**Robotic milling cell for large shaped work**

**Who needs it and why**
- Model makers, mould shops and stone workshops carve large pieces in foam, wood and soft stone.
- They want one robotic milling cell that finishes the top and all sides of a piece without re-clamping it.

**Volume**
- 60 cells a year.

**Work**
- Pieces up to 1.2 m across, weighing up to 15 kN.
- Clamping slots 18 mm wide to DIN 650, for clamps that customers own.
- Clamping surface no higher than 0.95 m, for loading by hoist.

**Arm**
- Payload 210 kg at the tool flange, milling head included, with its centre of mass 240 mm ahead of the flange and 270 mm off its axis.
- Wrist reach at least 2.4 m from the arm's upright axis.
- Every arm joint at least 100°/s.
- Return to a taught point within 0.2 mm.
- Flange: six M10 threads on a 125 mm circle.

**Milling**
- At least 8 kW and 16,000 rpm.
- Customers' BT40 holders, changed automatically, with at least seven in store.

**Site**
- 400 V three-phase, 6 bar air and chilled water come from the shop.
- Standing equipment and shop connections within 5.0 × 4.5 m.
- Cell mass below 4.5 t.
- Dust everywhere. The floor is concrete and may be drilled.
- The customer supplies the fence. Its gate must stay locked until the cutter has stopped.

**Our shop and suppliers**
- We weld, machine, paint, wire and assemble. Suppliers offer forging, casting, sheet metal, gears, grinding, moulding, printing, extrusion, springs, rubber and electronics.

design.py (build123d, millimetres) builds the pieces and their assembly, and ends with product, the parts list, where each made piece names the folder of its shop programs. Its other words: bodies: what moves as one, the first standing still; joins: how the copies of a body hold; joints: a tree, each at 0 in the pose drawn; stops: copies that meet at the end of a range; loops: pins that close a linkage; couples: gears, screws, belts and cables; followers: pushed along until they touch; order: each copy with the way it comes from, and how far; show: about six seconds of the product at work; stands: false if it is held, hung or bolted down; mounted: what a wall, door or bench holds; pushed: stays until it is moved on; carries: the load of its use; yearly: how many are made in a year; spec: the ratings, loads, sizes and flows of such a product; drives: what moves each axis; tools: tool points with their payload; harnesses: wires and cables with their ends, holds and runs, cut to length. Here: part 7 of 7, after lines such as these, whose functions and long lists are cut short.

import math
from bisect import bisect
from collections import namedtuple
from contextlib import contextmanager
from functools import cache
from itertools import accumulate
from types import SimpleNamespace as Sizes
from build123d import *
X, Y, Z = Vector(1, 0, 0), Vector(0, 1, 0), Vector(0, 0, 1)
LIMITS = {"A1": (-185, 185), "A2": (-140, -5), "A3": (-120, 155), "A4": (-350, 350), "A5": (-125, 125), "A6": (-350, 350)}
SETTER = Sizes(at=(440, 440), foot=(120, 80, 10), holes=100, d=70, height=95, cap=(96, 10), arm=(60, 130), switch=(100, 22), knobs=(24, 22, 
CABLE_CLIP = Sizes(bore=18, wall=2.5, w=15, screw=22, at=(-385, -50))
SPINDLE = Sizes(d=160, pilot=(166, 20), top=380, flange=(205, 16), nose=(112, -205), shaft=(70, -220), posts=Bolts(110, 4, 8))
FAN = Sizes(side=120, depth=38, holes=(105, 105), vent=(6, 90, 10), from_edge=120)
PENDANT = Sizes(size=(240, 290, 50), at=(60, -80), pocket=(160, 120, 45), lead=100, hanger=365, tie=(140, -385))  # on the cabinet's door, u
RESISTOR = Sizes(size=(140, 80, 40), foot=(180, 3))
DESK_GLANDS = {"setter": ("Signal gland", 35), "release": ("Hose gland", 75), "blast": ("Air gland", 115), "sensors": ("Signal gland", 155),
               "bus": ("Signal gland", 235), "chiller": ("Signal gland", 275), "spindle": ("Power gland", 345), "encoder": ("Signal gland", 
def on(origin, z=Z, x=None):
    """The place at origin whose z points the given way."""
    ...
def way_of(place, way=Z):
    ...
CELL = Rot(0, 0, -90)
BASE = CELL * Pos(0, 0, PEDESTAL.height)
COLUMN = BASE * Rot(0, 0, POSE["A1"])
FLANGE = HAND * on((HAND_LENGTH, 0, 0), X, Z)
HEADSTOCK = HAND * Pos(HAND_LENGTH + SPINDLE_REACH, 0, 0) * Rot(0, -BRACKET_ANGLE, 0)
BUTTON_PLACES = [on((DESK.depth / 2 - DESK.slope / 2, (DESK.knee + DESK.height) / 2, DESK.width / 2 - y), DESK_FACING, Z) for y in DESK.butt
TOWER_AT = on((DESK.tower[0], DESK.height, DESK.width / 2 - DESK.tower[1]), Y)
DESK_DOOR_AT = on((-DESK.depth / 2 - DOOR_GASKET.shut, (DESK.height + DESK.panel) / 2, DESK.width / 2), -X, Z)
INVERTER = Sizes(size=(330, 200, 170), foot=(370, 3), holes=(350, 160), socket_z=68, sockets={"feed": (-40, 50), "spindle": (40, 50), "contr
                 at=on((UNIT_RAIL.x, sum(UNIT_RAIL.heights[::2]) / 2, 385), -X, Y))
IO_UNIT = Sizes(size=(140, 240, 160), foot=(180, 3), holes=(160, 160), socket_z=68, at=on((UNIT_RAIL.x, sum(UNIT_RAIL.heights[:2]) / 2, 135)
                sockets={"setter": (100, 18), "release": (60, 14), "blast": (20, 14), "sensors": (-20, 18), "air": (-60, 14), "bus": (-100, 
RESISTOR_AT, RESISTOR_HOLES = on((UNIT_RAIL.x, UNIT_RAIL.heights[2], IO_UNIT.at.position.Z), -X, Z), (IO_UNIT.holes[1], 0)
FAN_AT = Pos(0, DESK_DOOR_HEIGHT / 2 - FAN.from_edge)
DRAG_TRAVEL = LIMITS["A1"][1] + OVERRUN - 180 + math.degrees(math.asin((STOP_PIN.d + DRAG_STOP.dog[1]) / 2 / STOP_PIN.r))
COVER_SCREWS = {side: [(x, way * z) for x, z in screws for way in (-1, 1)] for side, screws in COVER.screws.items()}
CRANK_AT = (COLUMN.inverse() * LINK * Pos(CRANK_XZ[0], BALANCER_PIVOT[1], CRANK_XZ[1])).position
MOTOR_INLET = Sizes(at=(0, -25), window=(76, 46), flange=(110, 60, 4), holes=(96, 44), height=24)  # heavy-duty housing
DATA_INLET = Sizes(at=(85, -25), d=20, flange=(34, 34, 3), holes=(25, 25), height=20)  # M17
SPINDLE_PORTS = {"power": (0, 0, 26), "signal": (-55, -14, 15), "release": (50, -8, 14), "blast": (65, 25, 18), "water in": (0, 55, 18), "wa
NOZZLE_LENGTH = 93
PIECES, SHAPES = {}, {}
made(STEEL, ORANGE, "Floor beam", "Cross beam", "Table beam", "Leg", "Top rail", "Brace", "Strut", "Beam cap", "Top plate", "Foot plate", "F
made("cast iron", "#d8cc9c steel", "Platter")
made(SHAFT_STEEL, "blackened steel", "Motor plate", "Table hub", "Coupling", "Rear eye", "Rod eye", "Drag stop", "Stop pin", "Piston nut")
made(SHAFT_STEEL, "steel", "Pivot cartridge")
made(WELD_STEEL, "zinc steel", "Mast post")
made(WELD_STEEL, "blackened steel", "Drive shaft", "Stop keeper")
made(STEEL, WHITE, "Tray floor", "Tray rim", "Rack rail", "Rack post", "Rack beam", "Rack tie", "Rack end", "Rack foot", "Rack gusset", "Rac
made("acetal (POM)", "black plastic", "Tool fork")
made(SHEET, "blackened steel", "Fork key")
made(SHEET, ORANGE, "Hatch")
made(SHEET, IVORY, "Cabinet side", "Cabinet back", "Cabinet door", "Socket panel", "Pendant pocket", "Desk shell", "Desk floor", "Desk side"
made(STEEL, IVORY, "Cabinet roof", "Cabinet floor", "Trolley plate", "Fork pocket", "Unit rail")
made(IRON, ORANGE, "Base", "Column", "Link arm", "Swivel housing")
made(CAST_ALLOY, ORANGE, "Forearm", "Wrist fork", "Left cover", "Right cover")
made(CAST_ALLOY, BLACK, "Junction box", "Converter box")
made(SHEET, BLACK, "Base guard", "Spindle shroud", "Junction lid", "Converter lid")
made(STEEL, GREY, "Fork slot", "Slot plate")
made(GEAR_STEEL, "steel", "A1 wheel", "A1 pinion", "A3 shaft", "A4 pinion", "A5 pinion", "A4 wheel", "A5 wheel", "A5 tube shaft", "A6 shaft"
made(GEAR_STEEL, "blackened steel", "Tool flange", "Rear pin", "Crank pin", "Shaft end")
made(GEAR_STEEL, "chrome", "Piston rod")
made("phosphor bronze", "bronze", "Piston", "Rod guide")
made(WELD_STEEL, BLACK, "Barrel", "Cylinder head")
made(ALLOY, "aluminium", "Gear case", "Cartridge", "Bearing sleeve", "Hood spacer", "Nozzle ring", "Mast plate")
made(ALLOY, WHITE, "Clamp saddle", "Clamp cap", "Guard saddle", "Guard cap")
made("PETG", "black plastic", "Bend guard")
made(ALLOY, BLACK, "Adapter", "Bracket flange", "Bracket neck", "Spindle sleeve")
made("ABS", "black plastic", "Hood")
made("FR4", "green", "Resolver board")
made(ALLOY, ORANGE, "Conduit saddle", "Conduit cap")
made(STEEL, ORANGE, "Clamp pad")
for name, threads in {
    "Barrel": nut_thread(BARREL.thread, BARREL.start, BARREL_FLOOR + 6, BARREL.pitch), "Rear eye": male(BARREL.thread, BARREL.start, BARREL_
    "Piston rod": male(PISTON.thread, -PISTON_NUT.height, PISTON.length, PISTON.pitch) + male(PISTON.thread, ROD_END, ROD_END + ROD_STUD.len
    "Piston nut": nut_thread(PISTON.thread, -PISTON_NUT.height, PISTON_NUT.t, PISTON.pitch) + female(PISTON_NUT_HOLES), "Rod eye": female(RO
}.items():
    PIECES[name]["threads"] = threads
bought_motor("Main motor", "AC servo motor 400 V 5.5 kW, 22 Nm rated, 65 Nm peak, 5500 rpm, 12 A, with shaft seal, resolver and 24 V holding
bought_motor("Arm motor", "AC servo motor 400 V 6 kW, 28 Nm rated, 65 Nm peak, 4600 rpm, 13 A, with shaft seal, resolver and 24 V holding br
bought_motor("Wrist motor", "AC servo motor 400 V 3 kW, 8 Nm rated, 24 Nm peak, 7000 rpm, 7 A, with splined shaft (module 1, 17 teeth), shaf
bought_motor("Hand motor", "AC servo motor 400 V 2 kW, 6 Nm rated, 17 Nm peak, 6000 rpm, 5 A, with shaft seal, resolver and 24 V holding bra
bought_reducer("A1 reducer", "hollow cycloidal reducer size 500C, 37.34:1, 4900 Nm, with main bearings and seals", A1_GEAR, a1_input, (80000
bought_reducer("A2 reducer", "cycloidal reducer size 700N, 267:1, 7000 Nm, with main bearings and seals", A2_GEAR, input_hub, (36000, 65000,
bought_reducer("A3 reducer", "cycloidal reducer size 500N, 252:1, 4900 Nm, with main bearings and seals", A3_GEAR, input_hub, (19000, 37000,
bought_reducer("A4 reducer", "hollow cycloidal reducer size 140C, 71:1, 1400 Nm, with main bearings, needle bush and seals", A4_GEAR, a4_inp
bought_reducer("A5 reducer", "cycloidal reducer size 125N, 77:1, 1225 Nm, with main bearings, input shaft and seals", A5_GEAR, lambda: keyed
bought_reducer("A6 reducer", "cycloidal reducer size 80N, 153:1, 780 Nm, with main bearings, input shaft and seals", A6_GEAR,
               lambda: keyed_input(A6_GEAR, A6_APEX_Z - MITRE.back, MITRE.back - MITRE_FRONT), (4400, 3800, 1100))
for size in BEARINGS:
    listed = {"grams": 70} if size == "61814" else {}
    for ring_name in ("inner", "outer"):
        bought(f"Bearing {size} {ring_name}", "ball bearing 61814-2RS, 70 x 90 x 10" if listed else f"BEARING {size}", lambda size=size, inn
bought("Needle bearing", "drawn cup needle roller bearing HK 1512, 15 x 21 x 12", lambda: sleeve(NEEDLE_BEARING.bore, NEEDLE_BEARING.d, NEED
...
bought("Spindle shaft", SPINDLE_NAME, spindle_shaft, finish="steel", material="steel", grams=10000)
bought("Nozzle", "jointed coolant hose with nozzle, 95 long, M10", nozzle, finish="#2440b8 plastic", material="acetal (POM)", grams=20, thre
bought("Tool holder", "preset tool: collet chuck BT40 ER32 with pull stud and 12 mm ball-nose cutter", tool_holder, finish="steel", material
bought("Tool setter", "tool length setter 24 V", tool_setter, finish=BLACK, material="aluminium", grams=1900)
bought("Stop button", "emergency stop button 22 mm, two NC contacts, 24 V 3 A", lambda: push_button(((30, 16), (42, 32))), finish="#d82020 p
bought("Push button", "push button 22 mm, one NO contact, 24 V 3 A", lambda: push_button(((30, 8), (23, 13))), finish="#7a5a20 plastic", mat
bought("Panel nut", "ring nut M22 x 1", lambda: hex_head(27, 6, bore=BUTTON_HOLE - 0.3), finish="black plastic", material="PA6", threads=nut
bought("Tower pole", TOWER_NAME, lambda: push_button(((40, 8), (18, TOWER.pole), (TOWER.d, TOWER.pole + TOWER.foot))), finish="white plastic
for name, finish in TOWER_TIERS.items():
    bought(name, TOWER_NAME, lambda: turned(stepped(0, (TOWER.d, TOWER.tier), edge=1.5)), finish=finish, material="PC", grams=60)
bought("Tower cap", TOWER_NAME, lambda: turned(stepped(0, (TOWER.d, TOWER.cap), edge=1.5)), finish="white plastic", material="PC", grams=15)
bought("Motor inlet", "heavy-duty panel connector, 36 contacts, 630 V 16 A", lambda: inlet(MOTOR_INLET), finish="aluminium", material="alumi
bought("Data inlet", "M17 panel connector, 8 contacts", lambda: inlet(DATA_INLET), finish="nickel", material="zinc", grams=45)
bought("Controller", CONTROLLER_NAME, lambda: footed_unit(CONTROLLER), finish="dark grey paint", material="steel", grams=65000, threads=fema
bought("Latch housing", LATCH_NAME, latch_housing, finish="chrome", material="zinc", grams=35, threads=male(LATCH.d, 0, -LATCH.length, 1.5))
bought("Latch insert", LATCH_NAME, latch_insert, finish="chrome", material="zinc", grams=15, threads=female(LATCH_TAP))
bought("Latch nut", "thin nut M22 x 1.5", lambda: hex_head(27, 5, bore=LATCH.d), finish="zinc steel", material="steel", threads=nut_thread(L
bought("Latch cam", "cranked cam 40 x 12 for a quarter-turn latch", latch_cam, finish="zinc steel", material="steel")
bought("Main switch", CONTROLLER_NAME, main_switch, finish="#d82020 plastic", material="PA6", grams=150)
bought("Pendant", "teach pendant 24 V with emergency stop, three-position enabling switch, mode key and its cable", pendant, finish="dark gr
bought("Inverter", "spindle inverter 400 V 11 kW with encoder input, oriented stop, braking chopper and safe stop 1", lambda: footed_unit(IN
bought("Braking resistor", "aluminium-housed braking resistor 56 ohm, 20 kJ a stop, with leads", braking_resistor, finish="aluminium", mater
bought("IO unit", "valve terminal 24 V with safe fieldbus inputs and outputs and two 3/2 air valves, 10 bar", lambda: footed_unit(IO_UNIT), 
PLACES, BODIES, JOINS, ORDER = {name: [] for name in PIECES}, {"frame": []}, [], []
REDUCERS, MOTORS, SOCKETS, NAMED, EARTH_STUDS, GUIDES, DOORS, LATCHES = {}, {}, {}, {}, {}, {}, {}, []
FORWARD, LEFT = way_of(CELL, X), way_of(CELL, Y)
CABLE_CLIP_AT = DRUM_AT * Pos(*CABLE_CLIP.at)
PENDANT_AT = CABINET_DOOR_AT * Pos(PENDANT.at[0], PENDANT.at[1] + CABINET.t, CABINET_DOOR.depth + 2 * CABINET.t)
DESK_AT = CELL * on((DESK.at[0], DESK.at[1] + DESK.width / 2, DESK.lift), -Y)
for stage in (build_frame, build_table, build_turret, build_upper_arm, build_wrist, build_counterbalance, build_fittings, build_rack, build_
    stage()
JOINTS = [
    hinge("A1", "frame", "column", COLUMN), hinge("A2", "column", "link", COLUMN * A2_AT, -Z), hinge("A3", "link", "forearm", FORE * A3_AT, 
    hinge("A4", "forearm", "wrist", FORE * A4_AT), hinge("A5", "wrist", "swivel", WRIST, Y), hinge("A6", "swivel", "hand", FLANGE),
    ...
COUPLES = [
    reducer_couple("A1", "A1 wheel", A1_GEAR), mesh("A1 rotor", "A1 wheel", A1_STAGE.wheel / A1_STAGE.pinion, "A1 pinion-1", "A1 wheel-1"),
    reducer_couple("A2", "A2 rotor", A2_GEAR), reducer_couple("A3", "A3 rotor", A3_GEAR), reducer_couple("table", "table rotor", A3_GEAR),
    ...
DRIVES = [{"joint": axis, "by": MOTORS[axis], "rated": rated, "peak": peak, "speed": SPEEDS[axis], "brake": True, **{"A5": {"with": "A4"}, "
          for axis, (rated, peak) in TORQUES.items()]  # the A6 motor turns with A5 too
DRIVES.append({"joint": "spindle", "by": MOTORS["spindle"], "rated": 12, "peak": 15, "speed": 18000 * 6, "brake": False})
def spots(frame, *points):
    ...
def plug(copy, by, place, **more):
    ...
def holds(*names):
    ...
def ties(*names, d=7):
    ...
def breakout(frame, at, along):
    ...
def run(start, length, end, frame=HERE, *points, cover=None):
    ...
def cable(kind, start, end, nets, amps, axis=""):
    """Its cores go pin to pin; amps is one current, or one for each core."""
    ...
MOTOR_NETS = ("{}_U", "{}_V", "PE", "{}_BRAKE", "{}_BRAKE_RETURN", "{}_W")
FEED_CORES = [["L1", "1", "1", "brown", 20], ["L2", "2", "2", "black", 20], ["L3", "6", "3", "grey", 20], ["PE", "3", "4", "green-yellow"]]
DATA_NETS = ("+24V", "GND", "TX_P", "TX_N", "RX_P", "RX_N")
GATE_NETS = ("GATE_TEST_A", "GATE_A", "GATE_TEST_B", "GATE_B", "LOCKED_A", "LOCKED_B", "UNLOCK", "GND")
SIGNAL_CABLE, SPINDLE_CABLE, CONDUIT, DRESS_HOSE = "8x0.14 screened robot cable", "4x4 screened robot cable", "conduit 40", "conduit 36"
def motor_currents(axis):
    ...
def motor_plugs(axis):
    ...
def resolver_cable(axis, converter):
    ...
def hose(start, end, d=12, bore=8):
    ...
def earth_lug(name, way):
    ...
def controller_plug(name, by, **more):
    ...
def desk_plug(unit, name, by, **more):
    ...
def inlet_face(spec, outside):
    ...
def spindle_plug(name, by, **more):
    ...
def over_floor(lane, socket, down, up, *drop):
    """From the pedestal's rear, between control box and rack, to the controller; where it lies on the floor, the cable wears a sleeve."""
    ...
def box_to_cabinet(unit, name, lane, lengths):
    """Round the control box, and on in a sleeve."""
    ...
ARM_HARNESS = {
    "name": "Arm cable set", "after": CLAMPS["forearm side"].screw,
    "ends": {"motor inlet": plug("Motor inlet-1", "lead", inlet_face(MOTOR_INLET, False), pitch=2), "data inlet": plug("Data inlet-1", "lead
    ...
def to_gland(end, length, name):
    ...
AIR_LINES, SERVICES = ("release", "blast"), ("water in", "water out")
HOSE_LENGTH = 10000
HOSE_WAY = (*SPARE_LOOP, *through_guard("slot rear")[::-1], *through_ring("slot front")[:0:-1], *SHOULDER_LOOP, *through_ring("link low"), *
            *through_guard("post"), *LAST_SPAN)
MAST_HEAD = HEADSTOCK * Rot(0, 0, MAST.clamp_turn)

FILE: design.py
DRESS_HARNESS = {
    "name": "Spindle dress hose",
    "ends": {"inverter": desk_plug(INVERTER, "spindle", "ferrule", pitch=10, after="@control box"),
             "io": desk_plug(IO_UNIT, "sensors", "M12 8", fitted_in_place=True, keyed="by its label", after="@control box"),
             "feedback": desk_plug(INVERTER, "encoder", "M12 8", fitted_in_place=True, keyed="by its label", after="@control box"), "power": spindle_plug("power", "lead"),
             **{name: spindle_plug(name, "M12 8", keyed="by its coding") for name in ("signal", "encoder")}, **{name: spindle_plug(name, "fitting") for name in AIR_LINES + SERVICES},
             **{name + " valve": desk_plug(IO_UNIT, name, "fitting", after="@control box") for name in AIR_LINES},
             **{name + " supply": {"by": "open", "at": spots(CELL, (-1500, -1550 + 25 * k, 6))[0], "out": list(FORWARD)} for k, name in enumerate(SERVICES)}},
    "holds": {**holds("spindle gland", "encoder gland", "sensors gland", "release gland", "blast gland", "frame", "mast"),
              "floor": breakout(CELL, (-1080, -1280, 30), (-1, -3, 0)), "cuff": breakout(MAST_HEAD, (120, 0, 608), (1, 0, -0.2)), "fan": breakout(MAST_HEAD, (190, 0, 470), (-1, 0, -1))},
    "runs": [to_gland("inverter", 440, "spindle"), run("spindle gland", 630, "floor", CELL, (-1130, -1650, 40)),
             run("feedback", 520, "encoder gland", DESK_AT, (-20, 140, DESK_GLANDS["encoder"][1])), run("encoder gland", 640, "floor", CELL, (-1130, -1690, 40)),
             to_gland("io", 415, "sensors"), run("sensors gland", 405, "floor", CELL, (-1100, -1490, 50)),
             *(to_gland(name + " valve", 460, name) for name in AIR_LINES),
             run("release gland", 340, "floor", CELL, (-1090, -1440, 60)), run("blast gland", 380, "floor", CELL, (-1095, -1465, 60)),
             *(run(name + " supply", 525, "floor") for name in SERVICES), run("floor", 1070, "frame", cover=DRESS_HOSE),
             run("frame", HOSE_LENGTH, "mast", CELL, *HOSE_WAY, cover=DRESS_HOSE),
             run("mast", 120, "cuff", cover=DRESS_HOSE), run("cuff", 165, "fan", cover="white spiral"), *(run("fan", length, name) for name, length in zip(SPINDLE_PORTS, (250, 305, 180, 165, 230, 270, 305)))],
    "cables": [cable(SPINDLE_CABLE, "inverter", "power", ("U", "V", "W", "PE"), 18),
               cable(SIGNAL_CABLE, "io", "signal", ("+24V", "GND", "CLAMPED", "RELEASED", "STOPPED", "WINDING+", "WINDING-"), 0.1),
               cable(SIGNAL_CABLE, "feedback", "encoder", ("+5V", "ENCODER_GND", "SIN_P", "SIN_N", "COS_P", "COS_N", "INDEX_P", "INDEX_N"), 0.05),
               hose("release valve", "release", 6, 4), hose("blast valve", "blast"), *(hose(name + " supply", name) for name in SERVICES)],
}
PENDANT_TURN = ((90, -130), (0, -200), (-110, -120), (-135, 60), (-135, 280), (-80, PENDANT.hanger + 6), (80, PENDANT.hanger + 6), (135, 280), (135, 60))
PENDANT_COIL = [(x, y, 8 + 11 * turn) for turn in range(4) for x, y in PENDANT_TURN]
HARNESSES = [
    ARM_HARNESS, DRESS_HARNESS,
    {"name": "Motor cable", "ends": {"cabinet": controller_plug("motors", "heavy-duty 36", amps=16), "robot": plug("Motor inlet-1", "heavy-duty 36", inlet_face(MOTOR_INLET, True), amps=16, exit=[0, 0, -1])},
     **over_floor(0, "motors", 1430, 780, (-740, 0, 700), (-850, -180, 130)),
     "cables": [cable("36x2.5 screened cable", "cabinet", "robot", [net.format(axis) for axis in LIMITS for net in MOTOR_NETS], [a for axis in LIMITS for a in motor_currents(axis)])]},
    {"name": "Data cable", "ends": {"cabinet": controller_plug("data", "M17 8", keyed="by its coding"), "robot": plug("Data inlet-1", "M17 8", inlet_face(DATA_INLET, True))},
     **over_floor(-40, "data", 1460, 850, (-790, -90, 950), (-890, -240, 120)), "cables": [cable(SIGNAL_CABLE, "cabinet", "robot", DATA_NETS, 0.3)]},
    {"name": "Earth lead", "ends": {"cabinet": controller_plug("earth", "ferrule"), "robot": earth_lug("robot", -X)},
     **over_floor(40, "earth", 1650, 720, (-670, 200, 1080), (-740, 120, 600), (-810, -130, 130)), "wires": [["PE", "cabinet.1", "robot.1", "16 mm2 green-yellow"]]},
    {"name": "Mains cable", "ends": {"cabinet": controller_plug("mains", "heavy-duty 5", amps=63), "wall": {"by": "open", "at": spots(CELL, (-1100, -2880, 10))[0], "out": list(FORWARD)}},
     "runs": [run("wall", 1030, "cabinet", CELL, (-750, -2880, 25))], "cables": [cable("5x16 cable", "wall", "cabinet", ("L1", "L2", "L3", "N", "PE"), 40)]},
    {"name": "Table cables", "ends": {"drive": controller_plug("table", "M23 6", keyed="by its coding"), "feedback": controller_plug("table resolver", "M17 8", keyed="by its coding"), **motor_plugs("table")},
     "holds": {"cabinet": breakout(CELL, (-440, -2720, 130), (1, 1, -1)), **ties("rack", "beam", d=19),
               "drum": {"by": "Cable clip-1", **breakout(CABLE_CLIP_AT, (0, 0, CABLE_CLIP.bore / 2 + CABLE_CLIP.wall), X)}},
     "runs": [run("drive", 365, "cabinet"), run("feedback", 375, "cabinet"), run("drum", 245, "table motor"), run("drum", 245, "table resolver"),
              run("cabinet", 1830, "rack", CELL, (-250, -2570, 40), (200, -2250, 15), (700, -1900, 60), (870, -1770, 80), cover="sleeve"), run("rack", 1125, "beam", CELL, (890, -1400, 50), (960, -1100, 30), (1110, -740, 150), cover="sleeve"),
              run("beam", 900, "drum", CELL, (1350, -320, 150), (1540, -150, 180), (1720, -65, 225), cover="sleeve")],
     "cables": [cable("6x2.5 screened robot cable", "drive", "table motor", MOTOR_NETS, motor_currents("table"), axis="table"), resolver_cable("table", "feedback")]},
    {"name": "Inverter feed", "after": "@control box", "ends": {"cabinet": controller_plug("feed", "M23 6", keyed="by its coding"), "inverter": desk_plug(INVERTER, "feed", "ferrule", pitch=10)},
     **box_to_cabinet("inverter", "feed", 0, (440, 400, 1240)),
     "cables": [{"kind": SPINDLE_CABLE, "from": "cabinet", "to": "inverter", "cores": FEED_CORES}]},
    {"name": "Bus cable", "after": "@control box", "ends": {"cabinet": controller_plug("bus", "M12 8"), "io": desk_plug(IO_UNIT, "bus", "M12 8", fitted_in_place=True, keyed="by its label")},
     **box_to_cabinet("io", "bus", -30, (415, 620, 1175)), "cables": [cable(SIGNAL_CABLE, "cabinet", "io", DATA_NETS, 0.8)]},
    {"name": "Air hose", "after": "@control box", "holds": holds("air gland"), "runs": [to_gland("valves", 460, "air"), run("air gland", 565, "shop")],
     "ends": {"valves": desk_plug(IO_UNIT, "air", "fitting"), "shop": {"by": "open", "at": spots(CELL, (-1500, -1625, 6))[0], "out": list(FORWARD)}},
     "cables": [hose("shop", "valves")]},
    {"name": "Chiller cable", "after": "@control box", "holds": holds("chiller gland"), "runs": [run("io", 520, "chiller gland", DESK_AT, (-20, 140, DESK_GLANDS["chiller"][1])), run("chiller gland", 565, "chiller")],
     "ends": {"io": desk_plug(IO_UNIT, "chiller", "M12 8", fitted_in_place=True, keyed="by its label"), "chiller": {"by": "open", "at": spots(CELL, (-1500, -1705, 6))[0], "out": list(FORWARD)}},
     "cables": [cable(SIGNAL_CABLE, "io", "chiller", ("+24V", "WATER_FLOWS"), 0.05)]},
    {"name": "Guard cable", "ends": {"cabinet": controller_plug("guard", "M12 8", keyed="by its coding"), "gate": {"by": "open", "at": spots(CELL, (-1100, -2830, 6))[0], "out": list(FORWARD)}},
     "runs": [run("gate", 1085, "cabinet", CELL, (-750, -2830, 30))], "cables": [cable(SIGNAL_CABLE, "cabinet", "gate", GATE_NETS, 0.3)]},
    {"name": "Pendant cable", "ends": {"cabinet": controller_plug("pendant", "M17 8", keyed="by its coding"), "pendant": plug("Pendant-1", "lead", PENDANT_AT * on((PENDANT.lead, 0, PENDANT.size[2] / 2), -Y), pitch=1.5)},
     "holds": ties("pendant tie"), "runs": [run("pendant", 5950, "pendant tie", PENDANT_AT, *PENDANT_COIL, (120, -150, 30)), run("pendant tie", 600, "cabinet", PENDANT_AT, (90, -450, 60), (70, -570, 110), (50, -470, 100))],
     "cables": [cable(SIGNAL_CABLE, "cabinet", "pendant", DATA_NETS, 0.5)]},
    {"name": "Setter cable", "after": "@control box", "holds": {**holds("setter gland"), **ties("right leg", "left leg")},
     "ends": {"probe": plug("Tool setter-1", "lead", BASE * on((SETTER.at[0] - SETTER.d / 2, SETTER.at[1], 30), -X)), "io": desk_plug(IO_UNIT, "setter", "M12 8", fitted_in_place=True, keyed="by its label")},
     "runs": [to_gland("io", 415, "setter"), run("setter gland", 1100, "right leg", CELL, (-1010, -1400, 70), (-800, -1000, 30)), run("right leg", 1300, "left leg", CELL, (-635, -300, 160), (-635, 300, 110)),
              run("left leg", 1730, "probe", CELL, (-650, 570, 980), (-620, 570, 1060), (-450, 570, 1045), (150, 540, 1045))],
     "cables": [cable(SIGNAL_CABLE, "io", "probe", ("+24V", "GND", "TOUCH", "OVERTRAVEL"), 0.05)]},
]
PANEL_UNITS = {"start": ("Push button-1", BUTTON_PLACES[0], ("+24V", "START")), "stop": ("Stop button-1", BUTTON_PLACES[1], ("TEST_A", "STOP_A", "TEST_B", "STOP_B")),
               "reset": ("Push button-2", BUTTON_PLACES[2], ("+24V", "RESET")), "tower": ("Tower pole-1", TOWER_AT, ("GREEN", "AMBER", "RED", "GND"))}
PANEL_WIRES = [(net, f"{name}.{k + 1}") for name, (_, _, nets) in PANEL_UNITS.items() for k, net in enumerate(nets)] + [("+24V", "fan.1"), ("GND", "fan.2")]


def earth_strap(name, terminal, lug, *way):
    return {"name": name, "after": "@control box", "holds": ties(*way[1::2]), "runs": [["inverter", *way, "stud"]], "wires": [["PE", "inverter.1", "stud.1", "4 mm2 green-yellow"]],
            "ends": {"inverter": plug("Inverter-1", "ferrule", DESK_AT * INVERTER.at * on((-INVERTER.size[0] / 2, -85, terminal), -X)), "stud": lug}}


HARNESSES += [
    {"name": "Panel loom", "after": "@control box",
     "ends": {"io": desk_plug(IO_UNIT, "panel", "pluggable 5.08 14"), "fan": plug("Fan-1", "lead", DESK_AT * DESK_DOOR_AT * FAN_AT * on((0, 0, -FAN.depth), -Z), pitch=3),
              **{name: plug(copy, "ferrule", DESK_AT * place * on((0, 0, -48), -Z), pitch=4) for name, (copy, place, _) in PANEL_UNITS.items()}},
     "holds": {"fork": breakout(DESK_AT, (-60, 740, 220), Y), **ties("box tie", "door tie")},
     "runs": [run("io", 600, "fork", DESK_AT, (-50, 310, 115), (-90, 400, 140), cover="spiral"), run("fork", 480, "box tie", DESK_AT, (-60, 860, 340), (-90, 930, 470), cover="spiral"),
              run("box tie", 360, "door tie", DESK_AT, (-125, 705, 460), cover="spiral"), run("door tie", 250, "fan", DESK_AT, (-115, 915, 350), cover="spiral"),
              *(run("fork", length, name, cover="spiral") for name, length in zip(PANEL_UNITS, (280, 230, 225, 325)))],
     "wires": [[net, f"io.{k + 1}", pin, "0.5 mm2 blue", 0.1] for k, (net, pin) in enumerate(PANEL_WIRES)]},
    {"name": "Inverter control", "after": "@control box", "ends": {"io": desk_plug(IO_UNIT, "control", "pluggable 3.81 8"), "inverter": desk_plug(INVERTER, "control", "pluggable 3.81 8")},
     "runs": [run("io", 270, "inverter", DESK_AT, (-8, 270, 258))], "cables": [cable(SIGNAL_CABLE, "io", "inverter", ("SS1_A", "SS1_B", "RUN", "SPEED", "ORIENT", "ORIENTED", "FAULT", "GND"), 0.05)]},
    {"name": "Resistor leads", "after": "@control box", "runs": [run("inverter", 280, "resistor", cover="sleeve")],
     "ends": {"inverter": desk_plug(INVERTER, "brake", "ferrule", pitch=10), "resistor": plug("Braking resistor-1", "lead", DESK_AT * RESISTOR_AT * on((RESISTOR.size[0] / 2, 0, RESISTOR.size[2] - 12), X), pitch=10)},
     "wires": [[net, f"inverter.{k}", f"resistor.{k}", "2.5 mm2 silicone 600 V white", 14] for k, net in enumerate(("DC_BUS", "CHOPPER"), 1)]},
    earth_strap("Box earth", 100, earth_lug("box", X), 440),
    earth_strap("Door earth", 150, earth_lug("door", Y), 140, "earth tie", 380),
]

def copies(piece):
    return [place * SHAPES[piece]() for place in PLACES[piece]]


if __name__ == "__main__":
    assembly = Compound(children=[
        *copies("Floor beam"),  # Floor beam
        *copies("Cross beam"),  # Cross beam
        *copies("Table beam"),  # Table beam
        *copies("Leg"),  # Leg
        *copies("Top rail"),  # Top rail
        *copies("Brace"),  # Brace
        *copies("Strut"),  # Strut
        *copies("Beam cap"),  # Beam cap
        *copies("Top plate"),  # Top plate
        *copies("Foot plate"),  # Foot plate
        *copies("Foot gusset"),  # Foot gusset
        *copies("Deck"),  # Deck
        *copies("Table plate"),  # Table plate
        *copies("Drum"),  # Drum
        *copies("Drum head"),  # Drum head
        *copies("Rack pad"),  # Rack pad
        *copies("Platter"),  # Platter
        *copies("Motor plate"),  # Motor plate
        *copies("Table hub"),  # Table hub
        *copies("Coupling"),  # Coupling
        *copies("Rear eye"),  # Rear eye
        *copies("Rod eye"),  # Rod eye
        *copies("Drag stop"),  # Drag stop
        *copies("Stop pin"),  # Stop pin
        *copies("Piston nut"),  # Piston nut
        *copies("Pivot cartridge"),  # Pivot cartridge
        *copies("Mast post"),  # Mast post
        *copies("Drive shaft"),  # Drive shaft
        *copies("Stop keeper"),  # Stop keeper
        *copies("Tray floor"),  # Tray floor
        *copies("Tray rim"),  # Tray rim
        *copies("Rack rail"),  # Rack rail
        *copies("Rack post"),  # Rack post
        *copies("Rack beam"),  # Rack beam
        *copies("Rack tie"),  # Rack tie
        *copies("Rack end"),  # Rack end
        *copies("Rack foot"),  # Rack foot
        *copies("Rack gusset"),  # Rack gusset
        *copies("Rack shelf"),  # Rack shelf
        *copies("Hose post"),  # Hose post
        *copies("Post foot"),  # Post foot
        *copies("Post head"),  # Post head
        *copies("Hose ring"),  # Hose ring
        *copies("Ring foot"),  # Ring foot
        *copies("Tool fork"),  # Tool fork
        *copies("Fork key"),  # Fork key
        *copies("Hatch"),  # Hatch
        *copies("Cabinet side"),  # Cabinet side
        *copies("Cabinet back"),  # Cabinet back
        *copies("Cabinet door"),  # Cabinet door
        *copies("Socket panel"),  # Socket panel
        *copies("Pendant pocket"),  # Pendant pocket
        *copies("Desk shell"),  # Desk shell
        *copies("Desk floor"),  # Desk floor
        *copies("Desk side"),  # Desk side
        *copies("Desk jamb"),  # Desk jamb
        *copies("Desk door"),  # Desk door
        *copies("Cabinet roof"),  # Cabinet roof
        *copies("Cabinet floor"),  # Cabinet floor
        *copies("Trolley plate"),  # Trolley plate
        *copies("Fork pocket"),  # Fork pocket
        *copies("Unit rail"),  # Unit rail
        *copies("Base"),  # Base
        *copies("Column"),  # Column
        *copies("Link arm"),  # Link arm
        *copies("Swivel housing"),  # Swivel housing
        *copies("Forearm"),  # Forearm
        *copies("Wrist fork"),  # Wrist fork
        *copies("Left cover"),  # Left cover
        *copies("Right cover"),  # Right cover
        *copies("Junction box"),  # Junction box
        *copies("Converter box"),  # Converter box
        *copies("Base guard"),  # Base guard
        *copies("Spindle shroud"),  # Spindle shroud
        *copies("Junction lid"),  # Junction lid
        *copies("Converter lid"),  # Converter lid
        *copies("Fork slot"),  # Fork slot
        *copies("Slot plate"),  # Slot plate
        *copies("A1 wheel"),  # A1 wheel
        *copies("A1 pinion"),  # A1 pinion
        *copies("A3 shaft"),  # A3 shaft
        *copies("A4 pinion"),  # A4 pinion
        *copies("A5 pinion"),  # A5 pinion
        *copies("A4 wheel"),  # A4 wheel
        *copies("A5 wheel"),  # A5 wheel
        *copies("A5 tube shaft"),  # A5 tube shaft
        *copies("A6 shaft"),  # A6 shaft
        *copies("Cross shaft"),  # Cross shaft
        *copies("Tool flange"),  # Tool flange
        *copies("Rear pin"),  # Rear pin
        *copies("Crank pin"),  # Crank pin
        *copies("Shaft end"),  # Shaft end
        *copies("Piston rod"),  # Piston rod
        *copies("Piston"),  # Piston
        *copies("Rod guide"),  # Rod guide
        *copies("Barrel"),  # Barrel
        *copies("Cylinder head"),  # Cylinder head
        *copies("Gear case"),  # Gear case
        *copies("Cartridge"),  # Cartridge
        *copies("Bearing sleeve"),  # Bearing sleeve
        *copies("Hood spacer"),  # Hood spacer
        *copies("Nozzle ring"),  # Nozzle ring
        *copies("Mast plate"),  # Mast plate
        *copies("Clamp saddle"),  # Clamp saddle
        *copies("Clamp cap"),  # Clamp cap
        *copies("Guard saddle"),  # Guard saddle
        *copies("Guard cap"),  # Guard cap
        *copies("Bend guard"),  # Bend guard
        *copies("Adapter"),  # Adapter
        *copies("Bracket flange"),  # Bracket flange
        *copies("Bracket neck"),  # Bracket neck
        *copies("Spindle sleeve"),  # Spindle sleeve
        *copies("Hood"),  # Hood
        *copies("Resolver board"),  # Resolver board
        *copies("Conduit saddle"),  # Conduit saddle
        *copies("Conduit cap"),  # Conduit cap
        *copies("Clamp pad"),  # Clamp pad
        *copies("Main motor stator"),  # Main motor stator
        *copies("Main motor rotor"),  # Main motor rotor
        *copies("Arm motor stator"),  # Arm motor stator
        *copies("Arm motor rotor"),  # Arm motor rotor
        *copies("Wrist motor stator"),  # Wrist motor stator
        *copies("Wrist motor rotor"),  # Wrist motor rotor
        *copies("Hand motor stator"),  # Hand motor stator
        *copies("Hand motor rotor"),  # Hand motor rotor
        *copies("A1 reducer case"),  # A1 reducer case
        *copies("A1 reducer carrier"),  # A1 reducer carrier
        *copies("A1 reducer input"),  # A1 reducer input
        *copies("A2 reducer case"),  # A2 reducer case
        *copies("A2 reducer carrier"),  # A2 reducer carrier
        *copies("A2 reducer input"),  # A2 reducer input
        *copies("A3 reducer case"),  # A3 reducer case
        *copies("A3 reducer carrier"),  # A3 reducer carrier
        *copies("A3 reducer input"),  # A3 reducer input
        *copies("A4 reducer case"),  # A4 reducer case
        *copies("A4 reducer carrier"),  # A4 reducer carrier
        *copies("A4 reducer input"),  # A4 reducer input
        *copies("A5 reducer case"),  # A5 reducer case
        *copies("A5 reducer carrier"),  # A5 reducer carrier
        *copies("A5 reducer input"),  # A5 reducer input
        *copies("A6 reducer case"),  # A6 reducer case
        *copies("A6 reducer carrier"),  # A6 reducer carrier
        *copies("A6 reducer input"),  # A6 reducer input
        *copies("Bearing 6002 inner"),  # Bearing 6002 inner
        *copies("Bearing 6002 outer"),  # Bearing 6002 outer
        *copies("Bearing 6004 inner"),  # Bearing 6004 inner
        *copies("Bearing 6004 outer"),  # Bearing 6004 outer
        *copies("Bearing 6005 inner"),  # Bearing 6005 inner
        *copies("Bearing 6005 outer"),  # Bearing 6005 outer
        *copies("Bearing 61814 inner"),  # Bearing 61814 inner
        *copies("Bearing 61814 outer"),  # Bearing 61814 outer
        *copies("Needle bearing"),  # Needle bearing
        *copies("Mitre gear"),  # Mitre gear
        *copies("Tube mitre gear"),  # Tube mitre gear
        *copies("Pinned mitre gear"),  # Pinned mitre gear
        *copies("Spacer ring"),  # Spacer ring
        *copies("Pulley"),  # Pulley
        *copies("Tension roller"),  # Tension roller
        *copies("Circlip 15"),  # Circlip 15
        *copies("Circlip 20"),  # Circlip 20
        *copies("Circlip 25"),  # Circlip 25
        *copies("Circlip 40"),  # Circlip 40
        *copies("Bore circlip 47"),  # Bore circlip 47
        *copies("A5 belt"),  # A5 belt
        *copies("A6 belt"),  # A6 belt
        *copies("Input seal"),  # Input seal
        *copies("A1 seal"),  # A1 seal
        *copies("Swivel seal"),  # Swivel seal
        *copies("Wrist seal"),  # Wrist seal
        *copies("Pinion seal"),  # Pinion seal
        *copies("Tube seal"),  # Tube seal
        *copies("Rod seal"),  # Rod seal
        *copies("Piston seal"),  # Piston seal
        *copies("Wiper"),  # Wiper
        *copies("Breather"),  # Breather
        *copies("Thread seal"),  # Thread seal
        *copies("Air seal 126"),  # Air seal 126
        *copies("Air seal 164"),  # Air seal 164
        *copies("End cap"),  # End cap
        *copies("Cable bush"),  # Cable bush
        *copies("Eye bush"),  # Eye bush
        *copies("Accumulator"),  # Accumulator
        *copies("Pressure gauge"),  # Pressure gauge
        *copies("Fill valve"),  # Fill valve
        *copies("Oil plug"),  # Oil plug
        *copies("Case plug"),  # Case plug
        *copies("Key 8"),  # Key 8
        *copies("Key 10"),  # Key 10
        *copies("Low key 8"),  # Low key 8
        *copies("Low key 12"),  # Low key 12
        *copies("Dowel 5"),  # Dowel 5
        *copies("Dowel 6"),  # Dowel 6
        *copies("Dowel 10"),  # Dowel 10
        *copies("Spring pin"),  # Spring pin
        *copies("Round pin"),  # Round pin
        *copies("Diamond pin"),  # Diamond pin
        *copies("Nut lock screw"),  # Nut lock screw
        *copies("Eye lock screw"),  # Eye lock screw
        *copies("Tie mount"),  # Tie mount
        *copies("Cable clip"),  # Cable clip
        *copies("Base bolt"),  # Base bolt
        *copies("Anchor stud"),  # Anchor stud
        *copies("Anchor nut"),  # Anchor nut
        *copies("Nut M8"),  # Nut M8
        *copies("Nut M10"),  # Nut M10
        *copies("Nut M12"),  # Nut M12
        *copies("Clinch nut"),  # Clinch nut
        *copies("Washer"),  # Washer
        *copies("Washer M8"),  # Washer M8
        *copies("Fan"),  # Fan
        *copies("Air filter"),  # Air filter
        *copies("Door gasket"),  # Door gasket
        *copies("Latch housing"),  # Latch housing
        *copies("Latch insert"),  # Latch insert
        *copies("Latch nut"),  # Latch nut
        *copies("Latch cam"),  # Latch cam
        *copies("Hinge pin"),  # Hinge pin
        *copies("Hinge socket"),  # Hinge socket
        *copies("Eye bolt"),  # Eye bolt
        *copies("Buffer"),  # Buffer
        *copies("Block buffer"),  # Block buffer
        *copies("Castor"),  # Castor
        *copies("Levelling foot"),  # Levelling foot
        *copies("Board spacer"),  # Board spacer
        *copies("Signal gland"),  # Signal gland
        *copies("Signal gland nut"),  # Signal gland nut
        *copies("Hose gland"),  # Hose gland
        *copies("Hose gland nut"),  # Hose gland nut
        *copies("Air gland"),  # Air gland
        *copies("Air gland nut"),  # Air gland nut
        *copies("Power gland"),  # Power gland
        *copies("Power gland nut"),  # Power gland nut
        *copies("Bundle gland"),  # Bundle gland
        *copies("Bundle gland nut"),  # Bundle gland nut
        *copies("Spindle housing"),  # Spindle housing
        *copies("Spindle shaft"),  # Spindle shaft
        *copies("Nozzle"),  # Nozzle
        *copies("Tool holder"),  # Tool holder
        *copies("Tool setter"),  # Tool setter
        *copies("Stop button"),  # Stop button
        *copies("Push button"),  # Push button
        *copies("Panel nut"),  # Panel nut
        *copies("Tower pole"),  # Tower pole
        *copies("Green tier"),  # Green tier
        *copies("Amber tier"),  # Amber tier
        *copies("Red tier"),  # Red tier
        *copies("Tower cap"),  # Tower cap
        *copies("Motor inlet"),  # Motor inlet
        *copies("Data inlet"),  # Data inlet
        *copies("Controller"),  # Controller
        *copies("Main switch"),  # Main switch
        *copies("Pendant"),  # Pendant
        *copies("Inverter"),  # Inverter
        *copies("Braking resistor"),  # Braking resistor
        *copies("IO unit"),  # IO unit
        *copies("Screw M3x8"),  # Screw M3x8
        *copies("Screw M3x16"),  # Screw M3x16
        *copies("Screw M4x12"),  # Screw M4x12
        *copies("Screw M5x8"),  # Screw M5x8
        *copies("Screw M5x10"),  # Screw M5x10
        *copies("Screw M5x12"),  # Screw M5x12
        *copies("Painted screw M5x25"),  # Painted screw M5x25
        *copies("Painted screw M8x25"),  # Painted screw M8x25
        *copies("Painted screw M10x35"),  # Painted screw M10x35
        *copies("Screw M6x12"),  # Screw M6x12
        *copies("Screw M6x16"),  # Screw M6x16
        *copies("Screw M6x20"),  # Screw M6x20
        *copies("Screw M6x25"),  # Screw M6x25
        *copies("Screw M6x60"),  # Screw M6x60
        *copies("Screw M6x65"),  # Screw M6x65
        *copies("Screw M6x110"),  # Screw M6x110
        *copies("Screw M6x130"),  # Screw M6x130
        *copies("Screw M8x16"),  # Screw M8x16
        *copies("Screw M8x20"),  # Screw M8x20
        *copies("Screw M8x25"),  # Screw M8x25
        *copies("Screw M8x30"),  # Screw M8x30
        *copies("Screw M8x35"),  # Screw M8x35
        *copies("Screw M8x40"),  # Screw M8x40
        *copies("Screw M8x55"),  # Screw M8x55
        *copies("Screw M8x200"),  # Screw M8x200
        *copies("Screw M10x20"),  # Screw M10x20
        *copies("Screw M10x30"),  # Screw M10x30
        *copies("Screw M10x60"),  # Screw M10x60
        *copies("Screw M12x30"),  # Screw M12x30
        *copies("Screw M12x35"),  # Screw M12x35
        *copies("Screw M12x45"),  # Screw M12x45
        *copies("Screw M12x50"),  # Screw M12x50
        *copies("Screw M12x55"),  # Screw M12x55
        *copies("Screw M12x65"),  # Screw M12x65
        *copies("Screw M12x80"),  # Screw M12x80
        *copies("Screw M12x90"),  # Screw M12x90
        *copies("Screw M12x140"),  # Screw M12x140
        *copies("Screw M16x50"),  # Screw M16x50
        *copies("Screw M16x55"),  # Screw M16x55
        *copies("Screw M16x60"),  # Screw M16x60
        *copies("Screw M16x80"),  # Screw M16x80
        *copies("Screw M16x180"),  # Screw M16x180
        *copies("Screw M20x60"),  # Screw M20x60
        *copies("Screw M20x80"),  # Screw M20x80
        *copies("Screw M20x100"),  # Screw M20x100
    ])

ARM_GRAMS = 1078000
CELL_GRAMS = 2700000

product = {
    "name": "Robotic milling cell with rotary table",
    "yearly": 60,
    "pieces": PIECES,
    "bodies": BODIES,
    "joins": JOINS,
    "joints": JOINTS,
    "loops": [{"between": ["rod", "link"], "at": list((COLUMN * Pos(CRANK_AT)).position), "axis": list(way_of(COLUMN, Y))}],
    "couples": COUPLES,
    "followers": [{"joint": "drag stop", "between": ["Drag stop-1", "Stop pin-1"], "pushed": True}],
    "stops": [{"joint": "drag stop", "at": side * DRAG_TRAVEL, "between": [buffer, "Base-1"]} for side, buffer in zip((-1, 1), NAMED["A1 buffers"])]
             + [{"joint": name, "at": door.opens, "between": door.stop} for name, door in DOORS.items()],
    "drives": DRIVES,
    "tools": [{"on": "Tool flange-1", "at": list(FLANGE.position), "payload_kg": 210}],  # the spindle is part of it
    "carries": [{"on": ["Platter-1"], "newtons": 15000}],
    "stands": False,
    "mounted": [name for name in BODIES["frame"] if name.startswith(("Foot plate", "Anchor stud"))],  # the frame is bolted to the floor
    "harnesses": HARNESSES,
    "order": ORDER,
    "show": [
        {"move": {"A2": 15, "A3": -8, "A5": 18, "table": 30, "spindle": 1800}, "seconds": 1.2},
        {"move": {"A1": -13, "A2": 12, "A3": 7, "A4": 47, "A5": 14, "A6": -39, "table": 130, "spindle": 5400}, "seconds": 1.2},
        {"move": {"A1": 0, "A2": -1, "A3": 26, "A4": 0, "A5": -3, "A6": 0, "table": 230, "spindle": 9000}, "seconds": 1.2},
        {"move": {"A1": 13, "A2": 12, "A3": 7, "A4": -47, "A5": 14, "A6": 39, "table": 330, "spindle": 12600}, "seconds": 1.2},
        {"move": {"A1": 0, "A2": 0, "A3": 0, "A4": 0, "A5": 0, "A6": 0, "table": 360, "spindle": 14400}, "seconds": 1.3},
    ],
    "spec": {"grams": ARM_GRAMS + CELL_GRAMS, "volts": 400, "mates": [["Tool flange-1", "PCD 125"]], "loads": [{"in": "Barrel-1", "bar": 250}],
             "flows": [{"of": "air", "bar": 6, "in": spots(HEADSTOCK, (*SPINDLE_PORTS["blast"][:2], SPINDLE.top))[0], "out": spots(PLACES["Nozzle"][0], (0, 0, NOZZLE_LENGTH - 3))[0]}]},
}
